Subject: Spot welding gun for robots

We make welding equipment and sell it through dealers to subcontractors who weld car body parts. They want a scissor-type spot welding gun that a robot carries, at a price a small shop can pay. We expect to sell 300 a year. To leave the dealers a margin, the gun may cost us at most 7,000 euros to build, bought parts included.

At 6 bar the caps must press with 4 kN, 350 mm from the pivot. The gun should open at least 120 mm to get round flanges. Between neighbouring spots it should open to only 35 to 50 mm. Allow for 15 kA at 3 % duty, and for caps worn by 3 mm each.

Panels are never quite where the robot expects them. The gun should take up 10 mm at the caps, and touch the sheet with no more than 50 N before it closes. It must not flap about while the robot moves.

The robot's flange is ISO 9409-1-125-6-M10. The gun may weigh 120 kg and be 850 mm long and 700 mm wide, with its hoses. Dealers stock ISO 5821 caps, 16 by 20 mm, so please use those. The cell supplies 6 bar air, 4 bar water, 24 V, and 500 V at 1,000 Hz from the weld timer.

Spatter flies everywhere. No weld current may reach the robot's wrist. If the 24 V is cut, shut caps must let go, but the gun must not swing wide open inside a panel.

We are a machine shop with a small assembly bench. We can spend about 5,000 euros on special tooling, and two fitters build each gun with hand tools. One person with a hoist must be able to change a gun.

The designer's answer:

## What 4 kN at 350 mm asks for

The jaw needs 4 kN × 0.35 m = 1.4 kN m, plus friction. The two caps' forces cancel inside the gun, so the robot bears none of the weld force. The arms, pivot and side plates must take every weld. The pivot's support carries the gun, but no weld force.

## Four choices that set the layout

| Question | Chosen | Rejected, and why |
|---|---|---|
| Drive | air cylinder | A servo screw needs a motor, a drive and a spare robot axis. That would strain the 7,000 euro limit, and air is already in the cell. |
| Cylinder's place | in front, parallel to the arms | Across two tails behind the pivot, the gun grows to 363 (pivot to top) + 266 (tail and half the cylinder) + 248 (transformer and bus bars) = 877 mm. The limit is 850. |
| Transformer | on the gun, 21 kg | With it 3 m away, 6 m of 800 mm² copper has 0.13 mΩ and loses 2 V of about 9 V at 15 kA. |
| Two openings | floating piston in the same barrel | A second cylinder in tandem needs its own barrel and end cap. The floating piston is 18 mm thick. |

Valves go on the left and water on the right, so neither side grows too wide.

## Cylinder and lever

The rod pushes 196 mm from the pivot. A 130 mm bore at 6 bar gives 13,270 mm² × 0.6 = 7.96 kN, so the caps get 7.96 × 195.7/350 = 4.45 kN. A 125 mm bore would give 4.12 kN, which leaves only 3 % for friction.

The full stroke is 79.5 mm and turns the jaw 23°, which opens 2 × 350 × sin 11.5° = 140 mm. The floating piston first pushes the main piston 55 mm, until it meets the head of a hollow stem. That leaves 43 mm between the caps. Weld air then passes up through the stem and drives the main piston alone. The barrel has 6.5 mm of spare stroke, or 11.7 mm at the caps, for wear and for the arms' spring.

The pre-stroke valve has two coils and a detent. Without 24 V it stays put while the weld valve returns, so shut caps open only to the working gap, if the pre-stroke was on first.

## Pivot and side plates

The tips' force leans 5° toward the rod's, so the yoke presses on the pivot with √(8.35² + 4.43²) = 9.5 kN. Two 30 mm bushes, 26 mm long, share this at 6.1 MPa.

Each 25.4 mm side plate carries half the cylinder's force, 194 mm from the pivot. Across the 46 mm bore the plate is 72 mm high, and 774 N m gives about 48 MPa. The notch makes it about 61 at the bore's edge, or ±31 MPa as welds come and go. That suits aluminium 6061-T6, which lasts at about ±97. Steel at the same thickness would weigh 2.9 times as much, and the robot has 120 kg to spare for the whole gun.

## Arms

The arms are copper-chromium-zirconium tube, 60.3 mm outside and 22.2 mm inside. The moving arm bends most at its socket: 4.45 kN × 309 mm = 1.38 kN m over 21,200 mm³, or 65 MPa. An 8 × 6 mm tube carries cold water up to the electrode holder, and the water returns round it.

A half cap clamps each holder in the arm's end, so a fitter can change it with one key. Half the arm is cut away there, and each weld bends that seat open. Its root has a 4 mm radius. I estimate 217 MPa against a lasting strength of about 250, still to be tested.

## Floating on the sheet, locked in flight

Both halves swing 2° on the pivot, which is 12 mm at the caps. Springs alone could neither lock the gun nor suit different attitudes, so a 50 mm cylinder stands under the arm holder.

- In flight it pulls 1.06 kN at 98 mm. Two 20 mm pistons in the cheeks push a cross pin with 377 N at 93 mm. Together that is 139 N m against the stops, to which the springs behind the pistons add 27 N m. The weight's moment is estimated at 27 N m.
- For a weld it pushes gently, through a reducer. With the arms straight up, the weight alone would press the cap on the sheet with up to 27 N m / 0.35 m = 77 N. The springs behind the cheek pistons balance it: of 2 mm wire, 14 mm outside and pressed from 50 to 32 mm, they give 146 N each, or 27 N m at 93 mm. A 40 N touch then needs 14 N m / 0.098 m = 143 N, or 0.7 bar; the reducer goes down to 0.5 bar. With the arms hanging down, weight and springs both hold the gun on its stops, and the same touch needs (14 + 27 + 27) N m / 0.098 m = 694 N, or 3.5 bar. Over the whole float the springs gain 7 N m, which takes 19 N off the touch.

## Keeping 15 kA out of the wrist

At 3 % duty, 15 kA heats like 2.6 kA continuous: 3.2 A/mm² in the 800 mm² shunts and 3.6 A/mm² in the bus bars. Laminate sleeves insulate both halves at the pivot. Laminate bushes do so at the rod pin, and a laminate link at the equaliser. The cheek pistons are acetal and the stops have polyurethane buffers.

## Materials and processes for 300 a year

| Pieces | Material | Process, and what it asks |
|---|---|---|
| Deck, cheeks, side plates, arm holder, cylinder caps | aluminium 6061-T6 | milled from plate or block; flat outlines, few set-ups |
| Barrel, pistons | aluminium 6061-T6 | turned |
| Yoke | phosphor bronze | sand-cast with 1.5° draft, then milled |
| Arms, holders, half caps | copper CuCr1Zr | arms bent, then drilled and milled; the rest milled |
| Bus, link and conductor bars | copper | milled |
| Pins, rod, stem | alloy steel 42CrMo4 | turned, most then ground; rod and stem chromed |
| Sleeves, link | phenolic laminate | turned |
| Water manifold, arm insert | brass | milled, turned |
| Spatter shield | leather, 4 mm | cut and wet-moulded |

The yoke gets the tooling money. Milled from solid it would start as a 96 × 256 × 120 mm billet of about 26 kg. The arms also need a bending die and the shield a former. The rest uses stock material and standard cutters.

Transformer, shunts, valves, sensors, bushes, seals, caps and fittings are bought, most of them to common standards, so dealers can replace them.

## Hoses and cables

The primary cable is 22 mm thick and clamped beside the swinging cylinder. The moving arm's two water hoses hang in loops that pay out as the jaw shuts. Eight M12 sockets on one junction box take all signals, so no lead has to be wired into the box.

## Building and changing a gun

1. Support sides, robot plate and bus bars go on the transformer, then the deck and equaliser.
2. Side plates, yoke, arm holder and cheeks are joined on the bench, lowered on to the deck and screwed from below. Until then a clamp holds each cheek's piston in against its spring.
3. Conductors, shield, arms and holders follow.
4. The cylinder is built from its rear cap up and hung on two trunnion pins.
5. Valves, junction box, manifold and hoses come last.

The flange adapter is screwed to the robot first. The gun hangs from two eye bolts, slides on to the adapter's 20 mm long pilot, and takes four screws from its own side.

## Check against the brief

| Target | Verdict |
|---|---|
| 4 kN at 6 bar | 4.45 kN before friction; to be tested |
| 350 mm reach | met: 350 mm from pivot to caps |
| Open 120 mm; working gap 35 to 50 mm | met with new caps: 140 and 43 mm. Worn caps give 49 mm, not shown until tolerances are summed; a 1 mm longer stem takes off 1.8 mm |
| Caps worn 3 mm each | travel met, with 5.7 mm left for the arms' spring; spring to be measured |
| 15 kA at 3 % | transformer rated 17 kA; heating to be tested |
| 10 mm float | met: 12 mm |
| Touch under 50 N | missed where one setting serves all attitudes, at up to about 190 N; 40 N when set for one attitude, to be tested |
| Steady in flight | 166 N m holds six times the weight's estimated 27 N m; to be tested on the robot |
| 120 kg | estimated at 90 to 100 kg; to be weighed |
| 850 × 700 mm | met: about 770 × 620 mm with hoses |
| Flange, caps, supplies | met: six M10 on 125 mm; ISO 5821 caps 16 × 20 mm; parts chosen for 6 bar air, 4 bar water, 24 V and 500 V at 1,000 Hz |
| No current to the wrist | insulated at every joint; each gun to be tested |
| 24 V cut | met by the valve circuit while air stays on and the pre-stroke came first; without the pre-stroke the gun opens 140 mm. The robot's program must block the weld valve until the pre-stroke sensor answers; to be tested |
| Spatter | shield over the throat; life to be tested |
| 300 a year, 5,000 euros of tooling | a casting pattern, a bending die and a former; not costed, toolmakers' prices needed before release |
| 7,000 euros | not costed; bought parts, material and hours must be added up before release |
| Two fitters, hand tools | not shown; a first gun must be built that way |
| Change by one person | eye bolt holes and pilot provided; to be tried |

Four weak spots remain:

- The half cap's seat has little margin in fatigue. Its stress must be worked out with the screws' pull before release; if the margin goes, the root needs a larger radius.
- The touch reducer is set by hand for one attitude, so a job with very different attitudes misses the 50 N. Set for a 40 N touch with the arms hanging down, it presses with 40 + 2 × 77 = 194 N when they stand straight up. Before release, a pressure regulator that the robot sets for each attitude must replace the reducer, and the touch must be measured at 50 N or less in every attitude. The regulator's place, tubes and lead have still to be worked out, and so has its signal from the robot, as all eight sockets are taken. The model doesn't have it yet.
- The barrel stands on a land only 0.95 mm wide outside its seals. The tie bolts may be drawn to just 8 kN each, which gives 78 MPa there; the alloy yields at about 276. Fitters must use a torque wrench, set to 14 N m.
- Bronze conducts worse than copper, so the yoke's temperature at 15 kA and 3 % has to be calculated, then measured, before release.

design.py (build123d, millimetres) builds the pieces and their assembly, and ends with product, the parts list, where each made piece names the folder of its shop programs. Its other words: bodies: what moves as one, the first standing still; joins: how the copies of a body hold; joints: a tree, each at 0 in the pose drawn; after: joints that move first; holds_by: the pair that keeps a setting, or hand, or load; stops: copies that meet at the end of a range; loops: pins that close a linkage; followers: pushed along until they touch; springs: their two ends; cables: drawn only; order: each copy with the way it comes from, and how far; show: about six seconds of the product at work; stands: false if it is held, hung or bolted down; mounted: what a wall, door or bench holds; along: threaded on before the wire is fixed; part_of: the larger machine; yearly: how many are made in a year; spec: the ratings, loads, sizes and flows of such a product; drives: what moves each axis; tools: tool points with their payload; tolerances: datums, sizes and fits that matter, by piece. Part 1 of 4:

FILE: design.py
from math import acos, atan2, cos, degrees, dist, hypot, pi, radians, sin, tan
from typing import NamedTuple

from build123d import *


# ---------------------------------------------------------------- sizes
# Stock thicknesses and bars
T1_8, T3_8, T1_2, T3_4, T7_8, T1, T1_1_8, T1_1_2, T1_7_8 = 3.04, 9.525, 12.7, 19.05, 22.225, 25.4, 28.575, 38.1, 47.625

# Axes. Places in the gun's plane are (y, z) from the pivot; those on the moving half are given with the jaw shut.
PIVOT_Z, OPENING, FLOAT = 405, 23, 2
REACH, TIP_LEAN = 350, 5
TIP = (REACH * sin(radians(TIP_LEAN)), REACH * cos(radians(TIP_LEAN)))
ROD_PIN = (-196, 36)
ROD_PIN_OPEN = tuple(Vector(*ROD_PIN).rotate(Axis.Z, OPENING))[:2]
TRUNNION = (ROD_PIN_OPEN[0], -150)
EYE_Z = ROD_PIN_OPEN[1] - TRUNNION[1]
STROKE = dist(ROD_PIN, TRUNNION) - EYE_Z
PRE_STROKE = 55
CROSS_PIN = (-140, -93)

# Across the pivot
PIN_D, BUSH_D, BUSH_L, BUSH_FLANGE, BUSH_WALL = 30, 34, 26, 42, 2
SLEEVE_D, SLEEVE_L, SLEEVE_FLANGE, HUB_R, HUB_HALF = 42, 40, 62, 34, 47.8  # the jaw has 0.4 of end play
PLATE_SLEEVE_D, PLATE_SLEEVE_FLANGE = 46, 56
PLATE_X, PLATE_R, PLATE_END_R, PLATE_TAIL, BOSS_Y = 52, 36, 30, 135, -152
CHEEK_X = PLATE_X + T1 + BUSH_WALL + 0.2
CHEEK_OUT = CHEEK_X + T1
PIN_HEAD_D, PIN_HEAD_T, WASHER_T = 38, 4, 10
RUN, TIGHT = 0.04, 0.02  # play of a pin in its bush, and grip of a dowel's hole
SLIP, DOWEL_SLOT = 0.02, 1  # play of a dowel across its slot or in a side plate, and along its slot
DOWEL_POSITION = 0.02  # zone of the bored holes, where both dowels of a pair carry load
PRESS, SWELL = 0.06, 0.1  # grip of a laminate sleeve, by which its bore closes as it goes in, and room for it to swell

# Support
DECK_Z, DECK_FRONT, DECK_WING, DECK_NOTCH = 290, -130, 70.5, -70
CASE_HALF, CASE_FRONT, CASE_BACK, CASE_Z = 63.5, 7, 167, (2, 204)  # transformer
SIDE_OUT, SIDE_FRONT, SIDE_TOP = CASE_HALF + T3_4, -15, DECK_Z - T1
WING_X = 156.5
FLANGE_Z, FLANGE_D, FLANGE_BORE, FLANGE_T, FLANGE_BOLTS, FLANGE_PILOT = 132, 220, 64, 22, (93.5, 32), 20
ISO_PCD, ISO_SPIGOT = 125, 80  # ISO 9409-1-125-6-M10
CHEEK_NOSE, CHEEK_BACK, CHEEK_FOOT, CHEEK_SHOULDER = -126, 64, DECK_Z - PIVOT_Z, -33
EQ_BORE, EQ_DEPTH, EQ_LENGTH, EQ_POCKET, EQ_PORT_Y, CROSS_PIN_D = 20, 42, 44.6, 28.6, -64, 16
SPRING_D, SPRING_WIRE, SPRING_FREE, SPRING_POCKET = 14, 2, 50, 15
SPRING_L = CHEEK_NOSE + EQ_DEPTH - (CROSS_PIN[0] + CROSS_PIN_D / 2 + EQ_LENGTH - EQ_POCKET)
STOP_X, STOP_Y, STOP_L, BUFFER_T = 25, 150, 58, 6
EQ_PIN, EQ_PIN_D, EQ_PIN_L, EQ_LINK_D = (98, -2), 12, 60, 25
EQ_CYL_BORE, EQ_CYL_SIDE, EQ_CYL_L, EQ_CYL_PITCH, EQ_CYL_PORT = 50, 65.5, 50, 46.5, 8.2  # ISO 21287 cylinder of 5 stroke
EQ_ROD_D, EQ_ROD_OUT, EQ_STUD = 16, 9, 22  # its rod stands 1 out at rest, so that the stops take the pull
GUIDE_CENTRE, GUIDE_R, GUIDE_SWEEP, CLIP_ANGLE = (-100, 14), (42, 70), (100, 178), 140
HOOK_Y, HOOK_BEND_X, HOOK_R, HOOK_W, HOOK_SWEEP = 52, 166, 60, 20, 104

# Arms, holders and caps
ARM_D, ARM_BORE, ARM_BEND_R, ARM_STRAIGHT = 60.325, T7_8, 95, 84
SOCKET_D, SOCKET_DEPTH, DOWEL_R, SLIT, EAR_X = 60.4, 75, 22.5, 2, 47
CLAMP_X, CLAMP_L, CAP_SCREW_X, CAP_SCREW_Z, CAP_BEVEL = 39, 36, 19, -16, (18, 26)
SHOULDER_R, CAP_RELIEF = 4, 2  # root of the half cap's seat, which every weld bends open, and the cap's chamfer that clears it
HOLDER_D, HOLDER_NOSE_D, HOLDER_BEND_R, ARM_CHAMFER = 28, 17, 18, 1
SHANK_L, NIPPLE_D, NIPPLE_Z, NIPPLE_GROOVE, NIPPLE_LEAD = 58, 25, -46, (21.8, -55, 2.8), (1, 30)  # the lead-in's width and angle
CLOCK_D, CLOCK_L, CLOCK_DEPTH, CLOCK_Z = 5, 12, 5.5, -40  # pin that sets the holder's angle
WATERWAY_Y, STEP_WAY, SHANK_WAY, NOSE_WAY, STEP_L = 3, (4.2, 7), (3.6, 5.5), (2.55, 4.2), 36  # x and diameter of the twin waterways
BLUNT_KNEE_WAYS, SHARP_KNEE_WAYS = (1, -1), (-1, 0)  # how far the shank's and the nose's waterways run past their crossing
TUBE_D, TUBE_BORE, TUBE_X, TUBE_GRIP, TUBE_SEAT, TUBE_BEND_R = 8, 6, -STEP_WAY[0], 10, 20.5, 70
CAP_D, CAP_L, TAPER_D, TAPER_L = 16, 20, 12, 9  # ISO 5821 cap on a 1:10 taper


class Arm(NamedTuple):
    root: float  # y of the socket
    mouth: float  # z of the socket's mouth
    crank: float
    crank_angle: float
    end: float  # z of the arm's end
    facing: int  # 1 if its tip points to +y

    @property
    def length(self):
        return self.end - self.mouth + SOCKET_DEPTH

    @property
    def nose(self):
        """From the holder's corner to the face of its cap."""
        return (self.facing * (TIP[0] - self.root) - self.crank) / cos(radians(TIP_LEAN))

    @property
    def rise(self):
        """From the arm's end to the holder's corner."""
        return TIP[1] + self.facing * self.nose * sin(radians(TIP_LEAN)) - self.end

    @property
    def bend(self):
        return 90 + self.facing * TIP_LEAN


MOVING, FIXED = Arm(-98, 50, 64, 26, 309, 1), Arm(172, 46, 88, 35, 292, -1)

# Castings and conductors
DRAFT, STOCK = 1.5, 2.5
YOKE_FRONT, YOKE_BOTTOM, PAD_Z, COLLAR_R, WEB_HALF, LUG_R, LUG_GAP, LUG_HALF, GAP_Y = -138, -60, 32, 35, 22, 24, 13, 32, -155
FEED, RETURN = (0, -38.5, 49.5), (13, -53.5, 41.5)  # x of the outlet, y and z of the passage in the conductor bar
BAR_Y, BAR_TOP, BAR_FOOT, BAR_BLOCK = (-62, -28), 59, -14, (107, -78, -8)
SEAT_Y, SEAT_BOTTOM, SEAT_HALF = (52, 132, 218), -62, 40  # arm holder
INSERT_H, INSERT_BOSS, INSERT_FLAT = 25, 26, 27
SHUNT_X, SHUNT_W, SHUNT_T, SHUNT_PITCH = 124, 32, 25, 19
BUS_Y, BUS_Z, BUS_START, LINK_Z = (78.5, 109.5), 231, -30, -31
SPRING_WASHER = (8.4, 18, 2)  # DIN 6796, pressed flat
BAR_END = SHUNT_X + SHUNT_W / 2
SHIELD_T, SHIELD_HALF, SHIELD_FLAT, STRIP_Y, STRIP_HALF = 4, 146, (78, 122), 102, 36
STRIP_T, STRIP_SPACER = 1.9, (10, 3.5)  # the spacers let the strip squeeze the shield by an eighth
SHIELD_FRONT, SHIELD_REAR = ((150, 14), 42, (100, -14), 38), ((70, 20), 14)  # bends as (radius, angle) and straights

# Weld cylinder, with z from the trunnion
BORE_D, BARREL_D, BARREL_L, CAP_SIDE, CAP_CORNER, SPIGOT, GROOVE_D, GROOVE_DEPTH = 130, 139, 130, 140, 14, 3, 137.1, 1.5
MOUTH_D, MOUTH_ANGLE = 132, 20  # both ends of the barrel are wider than the pistons' seals, and lead them in
TIE = CAP_SIDE / 2 - CAP_CORNER
NOSE_HALF, NOSE_Y, NOSE_Z, NOSE_BOLT = 50.4, 31, (-47, 27), (36, 20)
NOSE_DOWEL_X = (-38, 38)  # in a hole, in a slot
HEAD_TOP = NOSE_Z[0] - T1_2
BARREL_TOP = HEAD_TOP - T7_8
REAR_TOP = BARREL_TOP - BARREL_L
FLOATER_T, PISTON_T, PISTON_RECESS, RING_W, RING_T = 18, 20, 1.5, 5, 1.5
PISTON_TOP = REAR_TOP + SPIGOT + FLOATER_T + PISTON_T
ROD_D, ROD_BORE, ROD_SHOULDER, STEM_D, STEM_HEAD = 35, 24, 48, 19, 22.5
TRUNNION_D, TRUNNION_FLANGE, TRUNNION_L, ROD_PIN_D, LUG_BUSH_D = 20, 44, 46, 25, 32
CROSS_HALF, BLOCK_Y, BLOCK_Z, BLOCK_INLET, PIPE_D = 113, -26, (-249, -45), -105, 12
REAR_T, REAR_PORT, STEM_TAIL, STEM_SEAT_D, STEM_SEAT_T = T1_1_8, 17, 18, 30, 4
PIPE_Z = REAR_TOP - REAR_PORT
FLAG_T, FLAG_FRONT, TAB_T, TAB_SCREW_Z = 10, -94, T1_8, 55
RAIL_X, RAIL_Z, BRACKET_X, SENSOR_Y, SENSOR_Z, SENSOR_FACE = -44.5, (-45, 150), (-64, -24), -62, (19, 130), -15

# Valves, junction box and water
STACK_Y, STACK_HALF, STACK_GAP, AIR_Z, AIR_HALF, BOX_Z, BOX_HALF = -157.5, 57.5, 10, 144, 84, 277, 45
VALVE_Y = (-56, -6, 44)  # equaliser, pre-stroke, weld
VALVE_PITCH, VALVE_SLOT, VALVE_SCREW = 9, (4.5, 16.5), (18, 14)  # ISO 5599-1 size 1: ports 5, 4, 1, 2 and 3, from the coil's end
SLOT_DEPTH, OUTLET_X, OUTLET_STAGGER, RISER_X = 9, 12, 4.5, 10.2
BOX_T, BOX_ROOM, BOX_FLOOR, GASKET_T, BOARD, BOARD_R, BOARD_T, SOCKET_TAIL = 23, (97, 76), 6, 1, (92, 58), 4, 1.6, 7
SOCKET_FLAT, SOCKET_PLAY, SOCKET_FACE = 7, 0.1, 10
SOCKETS = [(x, y) for y in (17, -17) for x in (-37.5, -12.5, 12.5, 37.5)]  # the last is the robot's
PIN_RINGS = {4: [(2.5, 4, 135)], 12: [(3.15, 9, 110), (1.2, 3, 90)]}  # M12 A-coded, IEC 61076-2-101: radius, count and first angle
PIN_SIZES, PIN_PLAY = {4: 1, 12: 0.6}, 0.3
PRIMARY, LANE_X, LANE_Y = (15, -28, 98), -94, -111  # the primary cable's plug, and its clamp beside the cylinder
PRIMARY_D, CLAMP_HALF, CLAMP_PITCH, CLAMP_COVER_T = 22, (48, 30, 17.5), 33, 3  # DIN 3015-1 group 3
REGULATOR = (-62, 266)
MANIFOLD_Y, MANIFOLD_Z, MANIFOLD_H = (-288, -140), 253, 44.45
GALLERY = (9.5, 28.6)  # supply, return

# ---------------------------------------------------------------- holes
RIGHT, LEFT, BACK, FRONT, UP, DOWN = (1, 0, 0), (-1, 0, 0), (0, 1, 0), (0, -1, 0), (0, 0, 1), (0, 0, -1)
M4, M5, M6, M8, M10, M12, M16 = (4, 0.7), (5, 0.8), (6, 1), (8, 1.25), (10, 1.5), (12, 1.75), (16, 2)
M10F, M12F, M12_STUD, M16F, M30F = (10, 1), (12, 1.5), (12, 1.25), (16, 1.5), (30, 1.5)
G1_8, G1_4, G3_8 = (9.728, 0.907), (13.157, 1.337), (16.662, 1.337)
CLEARANCE = {4: (4.5, 8), 5: (5.5, 10), 6: (6.6, 11), 8: (9, 14), 10: (11, 17.5), 12: (13.5, 20)}  # hole, counterbore
HEAD_D = {4: 7, 5: 8.5, 6: 10, 8: 13, 10: 16, 12: 18, 16: 24}
KEY = {4: 3, 5: 4, 6: 5, 8: 6, 10: 8, 12: 10, 16: 14}
POINT, LEAD_IN = tan(radians(31)), 0.5


class Holes(NamedTuple):
    """Like holes, each entered at its spot along way. core is the drill that goes first, and core_depth how far; along is the way that a slot runs."""
    kind: str
    spots: list
    way: tuple
    d: float
    depth: float
    through: bool = False
    pitch: float = 0
    core: float = 0
    core_depth: float = 0
    sink: tuple = (0, 0)
    lead: float = LEAD_IN
    along: tuple = ()


def drilled(spots, way, d, depth, through=False):
    return Holes("drill", spots, way, d, depth, through)


def cleared(spots, way, thread, depth, sink=0, through=True):
    hole, counterbore = CLEARANCE[thread[0]]
    return Holes("drill", spots, way, hole, depth, through, sink=(counterbore, sink))


def tapped(spots, way, thread, depth, through=False, core_depth=0):
    d, pitch = thread
    return Holes("tap", spots, way, d, depth, through, pitch, round(d - pitch - 0.01, 1) if d != 8 else 6.8, core_depth or round(depth + 2.5 * pitch, 1))


def reamed(spots, way, d, depth, through=False):
    return Holes("ream", spots, way, d, depth, through, 0, round(d - (0.2 if d <= 13 else 0.5), 1), depth + 1)


def bored(spots, way, d, depth, through=False):
    return Holes("bore", spots, way, d, depth, through)


def jig_bored(spots, way, d, depth, through=False):
    """Drilled, then bored: a boring head sets the hole's place right, where a reamer follows the drill."""
    return Holes("bore", spots, way, d, depth, through, 0, round(d - 0.5, 1), depth + 1)


def slotted(spots, way, d, depth, along):
    """Takes the second dowel of a pair: it sets the angle, and leaves the dowels' distance free."""
    return Holes("slot", spots, way, d + SLIP, depth, along=along)


def recessed(spots, way, d, depth, through=False):
    return Holes("recess", spots, way, d, depth, through)


def cut_slots(h):
    """Short slots with a lead-in."""
    with BuildPart(mode=Mode.PRIVATE) as tool:
        for width, depth, taper in ((h.d, h.depth, 0), (h.d + 2 * h.lead, h.lead, 45)):
            with BuildSketch():
                SlotCenterToCenter(DOWEL_SLOT, width)
            extrude(amount=depth, taper=taper)
    with Locations(*[Plane(spot, x_dir=h.along, z_dir=h.way) for spot in h.spots]):
        add(tool.part, mode=Mode.SUBTRACT)


def cut(holes):
    """Takes the holes out of the part that is being built."""
    for h in holes:
        if h.kind == "slot":
            cut_slots(h)
            continue
        r, end = h.d / 2, h.depth + (0.5 if h.through else 0)
        wall = [(r, 0)]
        if h.sink[1]:
            wall = [(h.sink[0] / 2, 0), (h.sink[0] / 2, h.sink[1]), (r, h.sink[1])]
        elif h.kind in ("ream", "bore") and h.lead:
            wall = [(r + h.lead, 0), (r, h.lead)]
        wall.append((r, end))
        if h.through or h.kind in ("bore", "recess") and not h.core:
            wall.append((0, end))
        elif h.core:
            wall += [(h.core / 2, end), (h.core / 2, h.core_depth), (0, h.core_depth + POINT * h.core / 2)]
        else:
            wall.append((0, end + POINT * r))
        with BuildPart(mode=Mode.PRIVATE) as tool:
            turn((0, 0), *wall)
        with Locations(*[Plane(spot, z_dir=h.way) for spot in h.spots]):
            add(tool.part, mode=Mode.SUBTRACT)


def seats(h, lift=0):
    """Where the screws, plugs or fittings of these holes sit, with z pointing out."""
    return [Plane(Vector(spot) + Vector(h.way) * (h.sink[1] - lift), z_dir=-Vector(h.way)).location for spot in h.spots]


# ---------------------------------------------------------------- sketch aids
def outline(*corners, mode=Mode.ADD):
    """Adds a polygon to the open sketch; a third number rounds that corner."""
    with BuildSketch(mode=Mode.PRIVATE) as shape:
        Polygon(*[c[:2] for c in corners], align=None)
        for x, y, *radius in corners:
            if radius:
                fillet(shape.vertices().sort_by_distance((x, y, 0))[0], radius[0])
    add(shape.sketch, mode=mode)


def turn(*corners, mode=Mode.ADD):
    """Revolves a half section of (radius, z) corners about Z."""
    with BuildSketch(Plane.XZ, mode=Mode.PRIVATE) as section:
        outline(*corners)
    revolve(section.sketch, Axis.Z, mode=mode)


def block(xs, ys, zs, mode=Mode.ADD):
    with Locations((min(xs), min(ys), min(zs))):
        Box(max(xs) - min(xs), max(ys) - min(ys), max(zs) - min(zs), align=Align.MIN, mode=mode)


def hexagon(across_flats, z0, z1, mode=Mode.ADD):
    with BuildSketch(Plane.XY.offset(z0), mode=Mode.PRIVATE) as section:
        RegularPolygon(across_flats / 2, 6, major_radius=False)
    extrude(section.sketch, z1 - z0, mode=mode)


def polar(r, angle, centre=(0, 0)):
    return centre[0] + r * cos(radians(angle)), centre[1] + r * sin(radians(angle))


def tangent(point, r, side, centre=(0, 0)):
    """Where a line from point touches the circle; side 1 is anticlockwise from the point."""
    dy, dz = point[0] - centre[0], point[1] - centre[1]
    return polar(r, degrees(atan2(dz, dy) + side * acos(r / hypot(dy, dz))), centre)


def corners(x, y, z):
    return [(i * x, j * y, z) for j in (-1, 1) for i in (-1, 1)]


def handed(holes, hand):
    """The same holes on the piece of the other hand, if hand is -1."""
    return {name: h._replace(spots=[(hand * x, y, z) for x, y, z in h.spots], way=(hand * h.way[0], *h.way[1:])) for name, h in holes.items()}


# ---------------------------------------------------------------- support
DECK_SCREW_Y, CHEEK_SCREW_Y, CHEEK_DOWEL_Y, WING_SCREW_Y, BACK_SCREW_Z = (0, 30, 150), (-42, 48), (-20, 18), (-120, -10), (25, 140, 240)
DECK_DOWEL_Y, BACK_DOWEL_Z, LIFTING_Y = 15, (82, 214), 0
WING_HOLE_X, WING_HOLE_Y, EARTH_SCREW_Y = -143, -62, (-100, -24)
CASE_SCREWS = [(y, z) for y in (27, 147) for z in (40, 185)]
LEFT_POSTS, RIGHT_POSTS = [(-2, 72)], [(0, FLANGE_Z), (100, FLANGE_Z)]
SIDE_X, CHEEK_MID, PLATE_OUT = CASE_HALF + T3_4 / 2, CHEEK_X + T1 / 2, WING_X + T3_8
GUIDE_SCREWS, CLIP_SCREWS = [polar(50, a, GUIDE_CENTRE) for a in (112, 150)], [polar(64, CLIP_ANGLE + a, GUIDE_CENTRE) for a in (-8, 8)]

DECK = dict(
    screws=cleared([(i * SIDE_X, y, 0) for i in (-1, 1) for y in DECK_SCREW_Y], DOWN, M8, T1, sink=9),
    cheeks=cleared([(i * CHEEK_MID, y, 0) for i in (-1, 1) for y in CHEEK_SCREW_Y], DOWN, M10, T1),
    dowels=reamed([(i * CHEEK_MID, y, 0) for i in (-1, 1) for y in CHEEK_DOWEL_Y], DOWN, 8 - TIGHT, T1, True),
    side_dowels=reamed([(i * SIDE_X, DECK_DOWEL_Y, 0) for i in (-1, 1)], DOWN, 8 - TIGHT, T1, True),
    equaliser=tapped([(x, EQ_PIN[0] + y, 0) for x, y, _ in corners(EQ_CYL_PITCH / 2, EQ_CYL_PITCH / 2, 0)], DOWN, M6, 17),
    earth=tapped([(WING_HOLE_X, y, 0) for y in EARTH_SCREW_Y], DOWN, M8, 17),
    bracket=tapped([(WING_HOLE_X, WING_HOLE_Y, 0)], DOWN, M8, 17),
    stops=tapped([(i * STOP_X, STOP_Y, 0) for i in (-1, 1)], DOWN, M10, T1, True),
    guide=tapped([(*p, 0) for p in GUIDE_SCREWS], DOWN, M6, 14),
    wing=tapped([(-WING_X, y, -T1 / 2) for y in WING_SCREW_Y], RIGHT, M8, 18))


def make_deck(holes=DECK):
    """Carries both cheeks above the transformer; the side plates swing in its notch."""
    with BuildPart() as p:
        with BuildSketch():
            outline((-WING_X, DECK_FRONT, 3), (-CHEEK_X, DECK_FRONT), (-CHEEK_X, DECK_NOTCH, 8), (CHEEK_X, DECK_NOTCH, 8), (CHEEK_X, DECK_FRONT),
                    (CHEEK_OUT, DECK_FRONT, 3), (CHEEK_OUT, DECK_WING, 6), (SIDE_OUT, DECK_WING, 10), (SIDE_OUT, CASE_BACK), (-SIDE_OUT, CASE_BACK),
                    (-SIDE_OUT, DECK_WING, 10), (-WING_X, DECK_WING, WING_X + GUIDE_CENTRE[0]))
            outline((-52, -45, 12), (52, -45, 12), (52, 55, 12), (-52, 55, 12), mode=Mode.SUBTRACT)  # way for the equaliser's tubes
        extrude(amount=-T1)
        cut(holes.values())
    return p.part


SUPPORT_SIDE = dict(
    case=cleared([(T3_4, *p) for p in CASE_SCREWS], LEFT, M10, T3_4),
    posts=tapped([(T3_4, *p) for p in LEFT_POSTS + RIGHT_POSTS], LEFT, M10, T3_4, True),
    deck=tapped([(T3_4 / 2, y, SIDE_TOP) for y in DECK_SCREW_Y], DOWN, M8, 21),
    deck_dowel=reamed([(T3_4 / 2, DECK_DOWEL_Y, SIDE_TOP)], DOWN, 8, 13),
    back=tapped([(T3_4 / 2, CASE_BACK, z) for z in BACK_SCREW_Z], FRONT, M8, 21),
    back_dowel=reamed([(T3_4 / 2, CASE_BACK, BACK_DOWEL_Z[1])], FRONT, 8, 13),
    dowel_slot=slotted([(T3_4 / 2, CASE_BACK, BACK_DOWEL_Z[0])], FRONT, 8, 13, UP),
    lifting=tapped([(T3_4 / 2, LIFTING_Y, 0)], UP, M10, 20))  # for two DIN 580 eye bolts, by which the gun hangs while it is bolted to its robot


def make_support_side(holes=SUPPORT_SIDE):
    with BuildPart() as p:
        with BuildSketch(Plane.YZ):
            outline((SIDE_FRONT, 0, 5), (CASE_BACK, 0), (CASE_BACK, SIDE_TOP), (132, SIDE_TOP), (132, 150, 10), (56, 150, 10), (56, SIDE_TOP), (SIDE_FRONT, SIDE_TOP))
            outline((45, 25, 12), (130, 25, 12), (130, 114, 12), (45, 114, 12), mode=Mode.SUBTRACT)  # way for the transformer's hoses
        extrude(amount=T3_4)
        cut(holes.values())
    return p.part


ROBOT_PLATE = dict(
    screws=cleared([(i * SIDE_X, T1, z - FLANGE_Z) for i in (-1, 1) for z in BACK_SCREW_Z], FRONT, M8, T1, sink=9),
    side_dowels=reamed([(i * SIDE_X, T1, z - FLANGE_Z) for i in (-1, 1) for z in BACK_DOWEL_Z], FRONT, 8 - TIGHT, T1, True),
    flange=cleared([(x, T1, z) for x, z, _ in corners(*FLANGE_BOLTS, 0)], FRONT, M10, T1),
    pilot=bored([(0, T1, 0)], FRONT, ISO_SPIGOT, T1, True),
    dowel=reamed([(0, T1, -86)], FRONT, 10 - TIGHT, T1, True))


def make_robot_plate(holes=ROBOT_PLATE):
    """Its ears stand out beside the support sides, so that the flange screws go in from the gun's side."""
    ear_x, ear_z = FLANGE_BOLTS[0] + 12, FLANGE_BOLTS[1] + 14
    half = [(50, -104, 10), (50, -FLANGE_Z, 4), (SIDE_OUT, -FLANGE_Z, 4), (SIDE_OUT, -ear_z, 10), (ear_x, -ear_z, 10), (ear_x, ear_z, 10), (SIDE_OUT, ear_z, 10), (SIDE_OUT, SIDE_TOP - FLANGE_Z, 4)]
    with BuildPart() as p:
        with BuildSketch(Plane.XZ):
            outline(*half, *[(-c[0], *c[1:]) for c in half[::-1]])
            outline((-50, 60, 12), (50, 60, 12), (50, 115, 12), (-50, 115, 12), mode=Mode.SUBTRACT)
        extrude(amount=-T1)
        cut(holes.values())
    return p.part


FLANGE_ADAPTER = dict(
    robot=cleared([(*polar(ISO_PCD / 2, 30 + 60 * k), 0) for k in range(6)], UP, M10, FLANGE_T, sink=11),
    robot_dowel=reamed([(*polar(ISO_PCD / 2, 0), 0)], UP, 10, FLANGE_T, True),
    screws=tapped(corners(*FLANGE_BOLTS, 0), UP, M10, FLANGE_T, True),
    dowel=reamed([(0, -ROBOT_PLATE["dowel"].spots[0][2], 0)], UP, 10, FLANGE_T, True))


def make_flange_adapter(holes=FLANGE_ADAPTER):
    """Goes on the robot's ISO 9409-1-125-6-M10 flange first; the gun is then slid on to its long, tapered pilot."""
    r, rim, bore = (ISO_SPIGOT - RUN) / 2, FLANGE_D / 2, FLANGE_BORE / 2
    with BuildPart() as p:
        turn((bore, LEAD_IN - FLANGE_PILOT), (bore + LEAD_IN, -FLANGE_PILOT), (r - 2, -FLANGE_PILOT), (r, 5 - FLANGE_PILOT), (r, 0), (rim - 1, 0), (rim, 1), (rim, FLANGE_T - 1), (rim - 1, FLANGE_T),
             (r, FLANGE_T), (r, FLANGE_T + 5), (r - 1, FLANGE_T + 6), (bore + LEAD_IN, FLANGE_T + 6), (bore, FLANGE_T + 6 - LEAD_IN))
        cut(holes.values())
    return p.part


CHEEK = dict(
    head=recessed([(T1, 0, 0)], LEFT, PIN_HEAD_D + 1, PIN_HEAD_T),
    pivot=bored([(T1 - PIN_HEAD_T, 0, 0)], LEFT, PIN_D, T1 - PIN_HEAD_T, True),
    port=tapped([(T1, EQ_PORT_Y, CROSS_PIN[1])], LEFT, G1_8, 7, core_depth=13),
    piston=bored([(T1 / 2, CHEEK_NOSE, CROSS_PIN[1])], BACK, EQ_BORE, EQ_DEPTH),
    airway=drilled([(T1 / 2, CHEEK_NOSE + EQ_DEPTH, CROSS_PIN[1])], BACK, 8, EQ_PORT_Y - CHEEK_NOSE - EQ_DEPTH + 3),
    screws=tapped([(T1 / 2, y, CHEEK_FOOT) for y in CHEEK_SCREW_Y], UP, M10, 22),
    dowel=reamed([(T1 / 2, CHEEK_DOWEL_Y[0], CHEEK_FOOT)], UP, 8, 12),
    dowel_slot=slotted([(T1 / 2, CHEEK_DOWEL_Y[1], CHEEK_FOOT)], UP, 8, 13, BACK))
HOOK_SCREW_X = (6.2, 19.2)
RIGHT_CHEEK = CHEEK | dict(
    hook=tapped([(x, HOOK_Y, CHEEK_SHOULDER) for x in HOOK_SCREW_X], DOWN, M5, 14),
    lock=tapped([(T1 / 2, 0, PLATE_R)], DOWN, M8, PLATE_R - PIN_D / 2 + 1, True))
CHEEK_HOLES = {1: RIGHT_CHEEK, -1: handed(CHEEK, -1)}


def make_cheek(hand, holes=None):
    """Pivot bracket, with the equaliser's air cylinder bored into its foot."""
    knee = (-52, -16)
    with BuildPart() as p:
        with BuildSketch(Plane.YZ):
            outline(tangent(knee, PLATE_R, -1), (*knee, 40), (-98, -46, 10), (CHEEK_NOSE, -78, 3), (CHEEK_NOSE, CHEEK_FOOT), (CHEEK_BACK, CHEEK_FOOT),
                    (CHEEK_BACK, CHEEK_SHOULDER), (PLATE_R, CHEEK_SHOULDER, 6), (PLATE_R, 0))
            Circle(PLATE_R)
        extrude(amount=hand * T1)
        cut((CHEEK_HOLES[hand] if holes is None else holes).values())
    return p.part


def make_left_cheek(holes=None):
    return make_cheek(-1, holes)


def make_right_cheek(holes=None):
    return make_cheek(1, holes)


PIN_L, LOCK_SEAT = 2 * (CHEEK_OUT - PIN_HEAD_T), 2
PIVOT_PIN = dict(
    end=tapped([(0, 0, PIN_L)], DOWN, M16, 28),
    lock=recessed([(PIN_D / 2, 0, T1 / 2 - PIN_HEAD_T)], LEFT, 9, LOCK_SEAT))  # a set screw in the right cheek keeps the pin from turning


def make_pivot_pin(holes=PIVOT_PIN):
    r = (PIN_D - RUN) / 2
    with BuildPart() as p:
        turn((0, -PIN_HEAD_T), (PIN_HEAD_D / 2 - 0.5, -PIN_HEAD_T), (PIN_HEAD_D / 2, 0.5 - PIN_HEAD_T), (PIN_HEAD_D / 2, 0), (r - 0.5, 0), (r - 0.5, 3), (r, 3), (r, PIN_L - 2), (r - 1, PIN_L), (0, PIN_L))
        cut(holes.values())
    return p.part


def make_pivot_washer():
    r = PIN_HEAD_D / 2
    with BuildPart() as p:
        turn((8.5, 0), (r - 0.5, 0), (r, 0.5), (r, WASHER_T - 2), (r - 2, WASHER_T), (8.5, WASHER_T))
    return p.part


def make_equaliser_piston():  # of acetal, so that no weld current passes from the cross pin to the cheek
    r = (EQ_BORE - 0.14) / 2
    with BuildPart() as p:
        turn((0, 0), (r - 1, 0), (r, 1), (r, 11), (8.35, 11), (8.35, 13.65), (r, 13.65), (r, EQ_LENGTH - 0.5), (r - 0.5, EQ_LENGTH), (SPRING_POCKET / 2, EQ_LENGTH), (SPRING_POCKET / 2, EQ_LENGTH - EQ_POCKET), (0, EQ_LENGTH - EQ_POCKET))
    return p.part


EQ_LINK_EYE, EQ_SLOT = PIVOT_Z + EQ_PIN[1] - DECK_Z - EQ_CYL_L - EQ_ROD_OUT, (EQ_PIN_D + 0.1, 1.5)  # the slot's height, and its free length
EQUALISER_LINK = dict(rod=tapped([(0, 0, 0)], UP, M12_STUD, EQ_STUD + 2))


def make_equaliser_link(holes=EQUALISER_LINK, slot=True):
    """Joins the equaliser's rod to the arm holder, and insulates it."""
    r, top = EQ_LINK_D / 2, EQ_LINK_EYE + 16
    with BuildPart() as p:
        turn((0, 0), (r - LEAD_IN, 0), (r, LEAD_IN), (r, top - 2), (r - 2, top), (0, top))
        if slot:
            with BuildSketch(Plane.YZ):
                with Locations((0, EQ_LINK_EYE)):
                    SlotCenterToCenter(EQ_SLOT[1], EQ_SLOT[0])
            extrude(amount=EQ_LINK_D, both=True, mode=Mode.SUBTRACT)
        cut(holes.values())
    return p.part


def make_equaliser_spring():
    """Ten working turns give 8.1 N/mm, so that the pair balances the gun's weight when the arms stand straight up."""
    return make_tube(SPRING_D - 2 * SPRING_WIRE, SPRING_D, SPRING_L)


def make_post():
    length, r = WING_X - SIDE_OUT, 12.5
    with BuildPart() as p:
        turn((5.5, 0), (r - 0.5, 0), (r, 0.5), (r, length - 0.5), (r - 0.5, length), (5.5, length))
    return p.part


# The air block, the junction box and the regulator are drawn lying on the valve plate: x to the front, y up.
AIR_SCREWS, BOX_SCREWS, REGULATOR_SCREWS, REGULATOR_PORTS = corners(48, 76, 0), corners(36, 26, 0), [(-22, 25, 0), (22, 25, 0)], [(-15, -22, 0), (15, -22, 0)]
OUTLETS = [(side * OUTLET_X, VALVE_Y[k] - side * OUTLET_STAGGER, 0) for k, side in ((0, -1), (0, 1), (1, -1), (2, -1), (2, 1))]  # seat, lock, pre-stroke, weld, return
SWITCH_PORT, CLAMP_BLOCK_L = (0, -24, 62), WING_X + LANE_X - CLAMP_HALF[2]


def on_valve_plate(spots, y, z):
    return [(-T3_8, y - a, z + b) for a, b, _ in spots]


VALVE_PLATE = dict(
    deck=cleared([(-T3_8, y, DECK_Z - T1 / 2) for y in WING_SCREW_Y], RIGHT, M8, T3_8),
    post=cleared([(-T3_8, *p) for p in LEFT_POSTS], RIGHT, M10, T3_8),
    stack=tapped(on_valve_plate(AIR_SCREWS, STACK_Y, AIR_Z) + on_valve_plate(BOX_SCREWS, STACK_Y, BOX_Z), RIGHT, M6, T3_8, True),
    regulator=tapped(on_valve_plate(REGULATOR_SCREWS, *REGULATOR), RIGHT, M5, T3_8, True),
    clamp=tapped([(-T3_8, LANE_Y, PRIMARY[2] + i * CLAMP_PITCH / 2) for i in (-1, 1)], RIGHT, M6, T3_8, True),
    fittings=drilled(on_valve_plate(REGULATOR_PORTS, *REGULATOR), RIGHT, 22, T3_8, True),
    sensing=drilled(on_valve_plate([(SWITCH_PORT[0], SWITCH_PORT[1] - 18, 0)], *REGULATOR), RIGHT, 12, T3_8, True))


def make_valve_plate(holes=VALVE_PLATE):
    with BuildPart() as p:
        with BuildSketch(Plane.YZ):
            outline((-252, 0, 3), (12, 0, 3), (12, 296, 6), (-130, 337, 30), (-252, 337, 6))
            outline((-187, 64, 10), (-131, 64, 10), (-131, 208, 10), (-187, 208, 10), mode=Mode.SUBTRACT)  # way for the air block's outlets
        extrude(amount=-T3_8)
        cut(holes.values())
    return p.part


CLAMP_SCREWS = [(i * CLAMP_PITCH / 2, 0) for i in (-1, 1)]
CLAMP_BLOCK = dict(screws=cleared([(*p, CLAMP_BLOCK_L) for p in CLAMP_SCREWS], DOWN, M6, CLAMP_BLOCK_L))


def make_clamp_block(holes=CLAMP_BLOCK):
    """Stands on the valve plate, and holds the primary cable's clamp in the lane beside the cylinder."""
    with BuildPart() as p:
        block((-T1_7_8 / 2, T1_7_8 / 2), (-T1 / 2, T1 / 2), (0, CLAMP_BLOCK_L))
        cut(holes.values())
    return p.part


MANIFOLD_SCREWS = [(y, MANIFOLD_Z - 35) for y in (-214, -156)]
MANIFOLD_PLATE = dict(
    posts=cleared([(T3_8, *p) for p in RIGHT_POSTS], LEFT, M10, T3_8),
    manifold=tapped([(T3_8, *p) for p in MANIFOLD_SCREWS], LEFT, M6, T3_8, True))


def make_manifold_plate(holes=MANIFOLD_PLATE):
    with BuildPart() as p:
        with BuildSketch(Plane.YZ):
            outline((-228, 145, 4), (-55, 145, 20), (-15, 116, 20), (116, 116, 10), (116, 150, 10), (10, MANIFOLD_Z, 30), (-228, MANIFOLD_Z, 4))
        extrude(amount=T3_8)
        cut(holes.values())
    return p.part


CABLE_GUIDE = dict(
    screws=cleared([(x - GUIDE_CENTRE[0], y - GUIDE_CENTRE[1], T1_2) for x, y in GUIDE_SCREWS], DOWN, M6, T1_2, sink=6.5),
    clip=cleared([(x - GUIDE_CENTRE[0], y - GUIDE_CENTRE[1], T1_2) for x, y in CLIP_SCREWS], DOWN, M4, T1_2, sink=4.5))


def make_cable_guide(holes=CABLE_GUIDE):
    """Rounds the deck's corner where the robot's lines come in."""
    with BuildPart() as p:
        with BuildSketch():
            Circle(GUIDE_R[1])
            Circle(GUIDE_R[0], mode=Mode.SUBTRACT)
            outline((0, 0), polar(120, GUIDE_SWEEP[0]), polar(120, GUIDE_SWEEP[1]), mode=Mode.INTERSECT)
        extrude(amount=T1_2)
        fillet(p.edges().filter_by(Axis.Z), 4)
        cut(holes.values())
    return p.part


CLIP_EYE = 88
CABLE_CLIP = dict(screws=tapped([(*polar(64, a), 0) for a in (-8, 8)], DOWN, M4, 10), eye=drilled([(CLIP_EYE, 0, 0)], DOWN, 12, T3_4, True))


def make_cable_clip(holes=CABLE_CLIP):
    with BuildPart() as p:
        with BuildSketch():
            outline((58, -22, 2), (78, -22, 2), (78, -12, 6), (100, -12, 3), (100, 12, 3), (78, 12, 6), (78, 22, 2), (58, 22, 2))
        extrude(amount=-T3_4)
        cut(holes.values())
    return p.part


HOOK_CENTRE = (HOOK_BEND_X - CHEEK_X, -HOOK_R)
HOSE_HOOK = dict(screws=cleared([(x, 0, T3_4) for x in HOOK_SCREW_X], DOWN, M5, T3_4, sink=5.5), eye=drilled([(*polar(HOOK_R, 90 - HOOK_SWEEP, HOOK_CENTRE), T3_4)], DOWN, 6, T3_4, True))


def make_hose_hook(holes=HOSE_HOOK):
    """Keeps the robot's hoses off the shunts."""
    with BuildPart() as p:
        with BuildSketch():
            with Locations(HOOK_CENTRE):
                Circle(HOOK_R + HOOK_W / 2)
                Circle(HOOK_R - HOOK_W / 2, mode=Mode.SUBTRACT)
            outline(HOOK_CENTRE, polar(3 * HOOK_R, 90, HOOK_CENTRE), polar(3 * HOOK_R, 90 - HOOK_SWEEP, HOOK_CENTRE), mode=Mode.INTERSECT)
            outline((0, -HOOK_W / 2), (HOOK_CENTRE[0], -HOOK_W / 2), (HOOK_CENTRE[0], HOOK_W / 2), (0, HOOK_W / 2))
            with Locations(polar(HOOK_R, 90 - HOOK_SWEEP, HOOK_CENTRE)):
                Circle(HOOK_W / 2)
        extrude(amount=T3_4)
        cut(holes.values())
    return p.part


# ---------------------------------------------------------------- fixed half
SEAT_SCREWS, SEAT_DOWELS = [(y, z) for y in (72, 124) for z in (-23, 23)], [(62, 0), (124, 0)]
TRUNNION_SCREWS = [polar(16, 90 + 120 * k) for k in range(3)]
SIDE_PLATE = dict(
    sleeve=recessed([(T1, 0, 0)], LEFT, PLATE_SLEEVE_FLANGE + 1, BUSH_WALL),
    pivot=bored([(T1 - BUSH_WALL, 0, 0)], LEFT, PLATE_SLEEVE_D, T1 - BUSH_WALL, True),
    equaliser=drilled([(T1, *EQ_PIN)], LEFT, EQ_PIN_D + 1, T1, True),
    trunnion=reamed([(T1, *TRUNNION)], LEFT, TRUNNION_D, T1, True),
    flange=tapped([(T1, TRUNNION[0] + y, TRUNNION[1] + z) for y, z in TRUNNION_SCREWS], LEFT, M5, 12),
    cross=reamed([(T1, *CROSS_PIN)], LEFT, CROSS_PIN_D, T1, True),
    screws=cleared([(T1, *p) for p in SEAT_SCREWS], LEFT, M10, T1),
    dowels=jig_bored([(T1, *p) for p in SEAT_DOWELS], LEFT, 10 + SLIP, T1, True))
SIDE_PLATE_HOLES = {1: SIDE_PLATE, -1: handed(dict(recess=recessed([(T1_1_2, *TRUNNION)], LEFT, TRUNNION_FLANGE + 2, T1_1_2 - T1)) | SIDE_PLATE, -1)}


def make_side_plate(hand, holes=None):
    """Runs from the arm holder over the pivot to the cylinder's trunnion."""
    along = degrees(atan2(TRUNNION[1], TRUNNION[0]))
    spread = degrees(acos((PLATE_R - PLATE_END_R) / hypot(*TRUNNION)))
    upper, lower = polar(PLATE_R, along - spread), polar(PLATE_R, along + spread)
    upper_end, lower_end = polar(PLATE_END_R, along - spread, TRUNNION), polar(PLATE_END_R, along + spread, TRUNNION)
    throat = lower[0] + (-PLATE_R - lower[1]) * (lower_end[0] - lower[0]) / (lower_end[1] - lower[1])
    with BuildPart() as p:
        with BuildSketch(Plane.YZ) as shape:
            outline((0, PLATE_R), upper, upper_end, lower_end, (throat, -PLATE_R, 60), (PLATE_TAIL, -PLATE_R, 8), (PLATE_TAIL, PLATE_R, 8))
            Circle(PLATE_R)
            with Locations(TRUNNION):
                Circle(PLATE_END_R)
        extrude(amount=hand * (T1 if hand > 0 else T1_1_2))
        if hand < 0:  # the left plate is left thick at its end
            block((-T1, -T1_1_2), (BOSS_Y, PLATE_TAIL), (TRUNNION[1] - PLATE_END_R, PLATE_R), Mode.SUBTRACT)
        cut((SIDE_PLATE_HOLES[hand] if holes is None else holes).values())
    return p.part


def make_left_side_plate(holes=None):
    return make_side_plate(-1, holes)


def make_right_side_plate(holes=None):
    return make_side_plate(1, holes)


def make_cross_pin():
    r, end = (CROSS_PIN_D - RUN / 2) / 2, CHEEK_OUT - 2
    half = [(r - 1, end), (r, end - 1), (r, PLATE_X), (T7_8 / 2 - LEAD_IN, PLATE_X), (T7_8 / 2, PLATE_X - LEAD_IN)]
    with BuildPart() as p:
        turn((0, end), *half, *[(x, -z) for x, z in half[::-1]], (0, -end))
    return p.part


TRUNNION_PIN = dict(screws=cleared([(y, z, 6) for y, z in TRUNNION_SCREWS], DOWN, M5, 6))


def make_trunnion_pin(holes=TRUNNION_PIN):
    r, rim = (TRUNNION_D - RUN) / 2, TRUNNION_FLANGE / 2
    with BuildPart() as p:
        turn((0, -TRUNNION_L), (r - 1, -TRUNNION_L), (r, 1 - TRUNNION_L), (r, 0), (rim, 0), (rim, 5.5), (rim - 0.5, 6), (0, 6))
        cut(holes.values())
    return p.part


def socket_holes(arm, depth, face, ear):
    """An arm's socket, and the two screws that go in from face across its slit."""
    way, reach = (0, arm.facing, 0), abs(face - arm.root)
    return dict(
        socket=bored([(0, arm.root, arm.mouth)], DOWN, SOCKET_D, depth),
        clamp=cleared([(-CLAMP_X, face, z) for z in ear], way, M8, reach, sink=reach - 20),
        clamp_thread=tapped([(-CLAMP_X, arm.root + arm.facing * SLIT / 2, z) for z in ear], way, M8, 16))


def chamber_holes(y, z):
    """Under an arm's root: the seal's seat, and the chamber for the returning water, whose floor funnels the arm's tube into the feed."""
    return dict(
        seal=recessed([(0, y, z)], DOWN, 32, 2.3),
        chamber=drilled([(0, y, z - 2.3)], DOWN, 24, 8.2),
        tube=drilled([(0, y, z - TUBE_SEAT + 6)], DOWN, TUBE_D, 6),
        throat=drilled([(0, y, z - TUBE_SEAT)], DOWN, TUBE_BORE, 5))


def slit(arm, bottom):
    block((-ARM_D / 2 + 2, -PLATE_X - 10), (arm.root - SLIT / 2, arm.root + SLIT / 2), (bottom, arm.mouth), Mode.SUBTRACT)


LINK_SCREWS, SHIELD_SCREWS = [(x, LINK_Z - 9) for x in (-20, 20)], [(x, STRIP_Y) for x in (-26, 26)]
INSERT_TOP = FIXED.mouth - SOCKET_DEPTH
SEAT_FLOOR = INSERT_TOP - INSERT_H - SEAT_BOTTOM
INSERT_L = INSERT_H + SEAT_FLOOR + 4
ARM_HOLDER = socket_holes(FIXED, SOCKET_DEPTH + INSERT_H, SEAT_Y[2], (24, 2)) | dict(
    right=tapped([(PLATE_X, *p) for p in SEAT_SCREWS], LEFT, M10, 22),
    left=tapped([(-PLATE_X, *p) for p in SEAT_SCREWS], RIGHT, M10, 22),
    right_dowels=jig_bored([(PLATE_X, *p) for p in SEAT_DOWELS], LEFT, 10 - TIGHT, 15),
    left_dowels=jig_bored([(-PLATE_X, *p) for p in SEAT_DOWELS], RIGHT, 10 - TIGHT, 15),
    outlet=recessed([(SEAT_HALF, FIXED.root, INSERT_TOP - INSERT_H / 2)], LEFT, 24, SEAT_HALF - INSERT_FLAT),
    inlet=recessed([(0, FIXED.root, SEAT_BOTTOM)], UP, INSERT_BOSS + 1, SEAT_FLOOR, True),
    dowel=reamed([(0, FIXED.root + DOWEL_R, SEAT_BOTTOM)], UP, 8 - TIGHT, SEAT_FLOOR, True),
    window=recessed([(0, EQ_PIN[0], FIXED.mouth)], DOWN, EQ_LINK_D + 9, FIXED.mouth + PLATE_R, True),
    pin=reamed([(PLATE_X, *EQ_PIN)], LEFT, EQ_PIN_D - TIGHT, 2 * PLATE_X, True)._replace(sink=(EQ_PIN_D + 1, PLATE_X - EQ_PIN_L / 2), lead=0),
    link=tapped([(x, SEAT_Y[2], z) for x, z in LINK_SCREWS], FRONT, M8, 16, core_depth=18.5),
    shield=tapped([(*p, FIXED.mouth) for p in SHIELD_SCREWS], DOWN, M6, 14))


def make_arm_holder(holes=ARM_HOLDER, sawn=True):
    """Clamps the fixed arm and carries its current; it is tinned for the joints with copper."""
    front, step, back = SEAT_Y
    with BuildPart() as p:
        block((-PLATE_X, PLATE_X), (front, back), (SEAT_BOTTOM, FIXED.mouth))
        block((-PLATE_X, PLATE_X), (front, step), (SEAT_BOTTOM, -PLATE_R), Mode.SUBTRACT)
        block((SEAT_HALF, PLATE_X), (PLATE_TAIL, back), (SEAT_BOTTOM, FIXED.mouth), Mode.SUBTRACT)
        cut(holes.values())
        if sawn:
            slit(FIXED, SEAT_BOTTOM)
    return p.part


WATER_INSERT = chamber_holes(0, 0) | dict(
    dowel=drilled([(0, DOWEL_R, 0)], DOWN, 8.1, INSERT_H, True),
    flat=recessed([(SOCKET_D / 2, 0, -INSERT_H / 2)], LEFT, 21, SOCKET_D / 2 - INSERT_FLAT),
    outlet=tapped([(INSERT_FLAT, 0, -INSERT_H / 2)], LEFT, G1_4, 10.5, core_depth=17),
    inlet=tapped([(0, 0, -INSERT_L)], UP, G1_4, 11, core_depth=13))


def make_water_insert(holes=WATER_INSERT):
    """Brass floor of the fixed arm's socket, which keeps the water off the aluminium."""
    r, boss = SOCKET_D / 2 - 0.1, INSERT_BOSS / 2
    with BuildPart() as p:
        turn((0, -INSERT_L), (boss - LEAD_IN, -INSERT_L), (boss, LEAD_IN - INSERT_L), (boss, -INSERT_H), (r - 1, -INSERT_H), (r, 1 - INSERT_H), (r, -LEAD_IN), (r - LEAD_IN, 0), (0, 0))
        cut(holes.values())
    return p.part


def shield_run(legs, way):
    """The shield's underside from the edge of its flat: arcs as three points, straights as two."""
    at, slope, runs = Vector(SHIELD_FLAT[way > 0], 0), 0, []
    for leg in legs:
        if isinstance(leg, tuple):
            r, angle = leg
            r = r + SHIELD_T if angle > 0 else -r
            marks = [at + Vector(way * r * (sin(radians(slope + a)) - sin(radians(slope))), r * (cos(radians(slope)) - cos(radians(slope + a)))) for a in (0, angle / 2, angle)]
            slope += angle
        else:
            marks = [at, at + Vector(way * leg * cos(radians(slope)), leg * sin(radians(slope)))]
        runs.append((marks, slope))
        at = marks[-1]
    return runs

SHIELD_NOTCH, SHIELD_ARM_NOTCH = (46, 22), (32, 21)  # half width and depth, at the near and the far arm


def make_shield():
    """Spatter shield over the bottom of the throat: sole leather, wet-moulded to its trough and dried hard, so that it carries itself."""
    with BuildPart() as p:
        block((-SHIELD_HALF, SHIELD_HALF), SHIELD_FLAT, (0, SHIELD_T))
        for legs, way in ((SHIELD_FRONT, -1), (SHIELD_REAR, 1)):
            before = 0
            for marks, slope in shield_run(legs, way):
                slopes = [before, (before + slope) / 2, slope] if len(marks) == 3 else [slope, slope]
                upper = [m + Vector(-way * sin(radians(a)), cos(radians(a))) * SHIELD_T for m, a in zip(marks, slopes)]
                with BuildSketch(Plane.YZ):
                    with BuildLine():
                        for side in (marks, upper):
                            ThreePointArc(*side) if len(side) == 3 else Line(*side)
                        Line(marks[0], upper[0])
                        Line(marks[-1], upper[-1])
                    make_face()
                extrude(amount=SHIELD_HALF, both=True)
                before = slope
            half, depth = SHIELD_NOTCH if way < 0 else SHIELD_ARM_NOTCH
            with BuildSketch(Plane((0, *tuple(marks[-1])[:2]), x_dir=RIGHT, z_dir=(0, -way * sin(radians(slope)), cos(radians(slope))))):
                RectangleRounded(2 * half, 2 * depth, 6)
            extrude(amount=2 * SHIELD_T, both=True, mode=Mode.SUBTRACT)
        cut([drilled([(*p, SHIELD_T) for p in SHIELD_SCREWS], DOWN, STRIP_SPACER[0] + 0.5, SHIELD_T, True)])
    return p.part


def make_shield_strip():
    with BuildPart() as p:
        with BuildSketch():
            RectangleRounded(2 * STRIP_HALF, 20, 4)
            with Locations(*[(x, 0) for x, _ in SHIELD_SCREWS]):
                Circle(CLEARANCE[6][0] / 2, mode=Mode.SUBTRACT)
        extrude(amount=STRIP_T)
    return p.part


# ---------------------------------------------------------------- moving half
BAR_SCREWS = [(-30, -23), (30, -23), (-26, -49)]
WATER_Z = (-52, -35)  # feed and return under the socket
YOKE_FLOOR = MOVING.mouth - SOCKET_DEPTH
YOKE = socket_holes(MOVING, SOCKET_DEPTH, YOKE_FRONT, (22, 2)) | chamber_holes(MOVING.root, YOKE_FLOOR) | dict(
    dowel=reamed([(0, MOVING.root - DOWEL_R, YOKE_FLOOR)], DOWN, 8 - TIGHT, 8)._replace(lead=0),
    hub=bored([(HUB_HALF, 0, 0)], LEFT, SLEEVE_D, 2 * HUB_HALF, True),
    lugs=bored([(LUG_HALF, *ROD_PIN)], LEFT, LUG_BUSH_D, 2 * LUG_HALF, True),
    bar=tapped([(*p, PAD_Z) for p in BAR_SCREWS], DOWN, M8, 14),
    bar_seals=recessed([(x, y, PAD_Z) for x, y, _ in (FEED, RETURN)], DOWN, 13, 1.5),
    feed_down=drilled([(*FEED[:2], PAD_Z - 1.5)], DOWN, 8, PAD_Z - WATER_Z[0]),
    return_down=drilled([(*RETURN[:2], PAD_Z - 1.5)], DOWN, 8, PAD_Z - WATER_Z[1]),
    plug_faces=recessed([(x, YOKE_FRONT - 1, z) for (x, _, _), z in zip((FEED, RETURN), WATER_Z)], BACK, 14, 3),
    feed=tapped([(FEED[0], YOKE_FRONT + 2, WATER_Z[0])], BACK, M10F, 10, core_depth=FEED[1] - YOKE_FRONT),
    back=tapped([(RETURN[0], YOKE_FRONT + 2, WATER_Z[1])], BACK, M10F, 10, core_depth=RETURN[1] - YOKE_FRONT))


def make_collar():
    """Mouth of the yoke's socket, with stock that slopes from the parting."""
    top = MOVING.mouth + STOCK + 1
    with BuildPart() as p:
        turn((0, 20), (COLLAR_R + 3, 20), (COLLAR_R, top), (0, top))
        with BuildSketch(Plane.XZ):
            outline((-40, 20), (40, 20), (40, top - 1), (0, top), (-40, top - 1))
        extrude(amount=40, both=True, mode=Mode.INTERSECT)
    return Pos(0, MOVING.root, 0) * p.part


def yoke_casting():
    """Hub, socket and lugs of the moving half, as poured."""
    top, bottom, wide = PAD_Z + STOCK + 1, YOKE_BOTTOM - STOCK - 1, HUB_HALF + STOCK
    heel, armpit, neck = (-30, bottom), (YOKE_FRONT, -20), (YOKE_FRONT + 4, top + 6)
    with BuildPart() as p:
        with BuildSketch(Plane.YZ):
            hub = HUB_R + 1.5
            outline((0, top), (MOVING.root + 10, top, 20), neck, tangent(neck, LUG_R, 1, ROD_PIN), tangent(armpit, LUG_R, -1, ROD_PIN), (*armpit, 10),
                    (YOKE_FRONT, bottom, 4), (*heel, 10), tangent(heel, hub, 1))
            Circle(hub)
            with Locations(ROD_PIN):
                Circle(LUG_R)
        extrude(amount=wide, both=True, taper=DRAFT)
        with BuildSketch(Plane.XY.offset(bottom - 5)):
            half = [(wide, 45), (wide, -64), (39.5, -88, 40), (39.5, -112, 30), (LUG_HALF, -128, 40), (LUG_HALF, -230)]
            outline(*half, *[(-c[0], *c[1:]) for c in half[::-1]])
        extrude(amount=140, mode=Mode.INTERSECT)
        for side in (-1, 1):  # a web of even wall joins socket and hub
            with BuildSketch(Plane.YZ.offset(side * WEB_HALF)):
                outline((YOKE_FRONT - 8, bottom - 5), (YOKE_FRONT - 8, -36), (-60, -36, 8), (-60, 10, 8), (-36.5, 10, 8), (-36.5, -36.5, 30), (20, -36.5), (20, bottom - 5))
            extrude(amount=side * (wide - WEB_HALF), taper=-DRAFT, mode=Mode.SUBTRACT)
        add(make_collar())
        with BuildSketch(Plane.YZ.offset(-20)):  # ear for the clamp screws
            outline(*[(MOVING.root + y, z, 6) for y, z in ((-23, -12), (23, -12), (23, 33), (-23, 33))])
        extrude(amount=20 - EAR_X, taper=DRAFT)
    return p.part


def make_yoke(holes=YOKE):
    with BuildPart() as p:
        add(yoke_casting())
        block((-HUB_HALF, HUB_HALF), (-250, 50), (YOKE_BOTTOM, 70), Mode.INTERSECT)
        block((-60, 60), (BAR_Y[0] - 0.5, 50), (PAD_Z, 70), Mode.SUBTRACT)  # pad for the conductor bar
        block((-60, 60), (YOKE_FRONT, 50), (MOVING.mouth, 70), Mode.SUBTRACT)
        with BuildSketch(Plane.XY.offset(-30)):
            outline((-LUG_GAP, -240), (LUG_GAP, -240), (LUG_GAP, GAP_Y, 10), (-LUG_GAP, GAP_Y, 10))
        extrude(amount=100, mode=Mode.SUBTRACT)
        cut(holes.values())
        slit(MOVING, YOKE_BOTTOM)
    return p.part


def make_flanged_sleeve(bore, d, length, flange, flange_t, lead=LEAD_IN):
    """The flange lies above z = 0."""
    with BuildPart() as p:
        turn((bore / 2, -length), (d / 2 - lead, -length), (d / 2, lead - length), (d / 2, 0), (flange / 2, 0), (flange / 2, flange_t), (bore / 2 + lead, flange_t), (bore / 2, flange_t - lead))
    return p.part


def make_pivot_sleeve():  # insulates the yoke from the pivot
    return make_flanged_sleeve(BUSH_D + PRESS, SLEEVE_D + PRESS, SLEEVE_L, SLEEVE_FLANGE, BUSH_WALL)


def make_plate_sleeve():  # insulates the fixed half from the pivot; the yoke's bush runs against its end
    return make_flanged_sleeve(BUSH_D + PRESS, PLATE_SLEEVE_D + PRESS, T1 - BUSH_WALL, PLATE_SLEEVE_FLANGE, BUSH_WALL)


def make_lug_bush():  # insulates the yoke from the rod
    return make_flanged_sleeve(ROD_PIN_D + PRESS + SWELL, LUG_BUSH_D + PRESS, LUG_HALF - LUG_GAP, 40, 1.8)


LUG_SCREW_Z = (1, 1 + SHUNT_PITCH)
CONDUCTOR_BAR = dict(
    screws=cleared([(*p, BAR_TOP) for p in BAR_SCREWS], DOWN, M8, BAR_TOP - PAD_Z, sink=9),
    feed=tapped([(BAR_END, *FEED[1:])], LEFT, G1_4, 12, core_depth=BAR_END - FEED[0] - 1),
    back=tapped([(BAR_END, *RETURN[1:])], LEFT, G1_4, 10, core_depth=BAR_END - RETURN[0]),
    feed_out=drilled([(*FEED[:2], PAD_Z)], UP, 8, FEED[2] - PAD_Z),
    back_out=drilled([(*RETURN[:2], PAD_Z)], UP, 8, RETURN[2] - PAD_Z),
    outlet=tapped([(SHUNT_X - 4, BAR_BLOCK[1], RETURN[2])], BACK, G1_4, 10, core_depth=RETURN[1] - BAR_BLOCK[1]),
    shunt=tapped([(SHUNT_X, BAR_Y[1], z) for z in LUG_SCREW_Z], FRONT, M8, 20))


def make_conductor_bar(holes=CONDUCTOR_BAR):
    """Carries current and water from the shunt and hoses, over the right cheek, into the yoke."""
    x, y, z = BAR_BLOCK
    with BuildPart() as p:
        with BuildSketch(Plane.XY.offset(z)):
            outline((-HUB_HALF + 4, BAR_Y[0], 3), (x, BAR_Y[0], 8), (x, y, 3), (BAR_END, y), (BAR_END, BAR_Y[1]), (HUB_HALF - 4, BAR_Y[1], 8), (HUB_HALF - 4, BAR_FOOT, 4), (-HUB_HALF + 4, BAR_FOOT, 4))
        extrude(amount=BAR_TOP - z)
        block((-HUB_HALF, x), (y, 0), (z, PAD_Z), Mode.SUBTRACT)
        cut(holes.values())
    return p.part


def make_copper_bar(holes):
    with BuildPart() as p:
        block((BUS_START, BAR_END), (-T3_4 / 2, T3_4 / 2), (-T1_1_2 / 2, T1_1_2 / 2))
        cut(holes.values())
    return p.part


SHUNT_SCREWS = [(SHUNT_X, T3_4 / 2, z) for z in (-SHUNT_PITCH / 2, SHUNT_PITCH / 2)]
BUS_BAR = dict(pad=cleared([(x, 0, T1_1_2 / 2) for x in (-15, 15)], DOWN, M8, T1_1_2), shunt=tapped(SHUNT_SCREWS, FRONT, M8, T3_4, True))
LINK_BAR = dict(holder=cleared([(x, T3_4 / 2, z - LINK_Z) for x, z in LINK_SCREWS], FRONT, M8, T3_4), shunt=BUS_BAR["shunt"])


def make_bus_bar(holes=BUS_BAR):
    return make_copper_bar(holes)


def make_link_bar(holes=LINK_BAR):
    return make_copper_bar(holes)


# ---------------------------------------------------------------- arms and electrode holders
def arm_line(arm):
    """Corners of the centre line, from the root; the crank goes toward +y."""
    knee = ARM_STRAIGHT + ARM_BEND_R * tan(radians(arm.crank_angle / 2))
    return [(0, 0, 0), (0, 0, knee), (0, arm.crank, knee + arm.crank / tan(radians(arm.crank_angle))), (0, arm.crank, arm.length)]
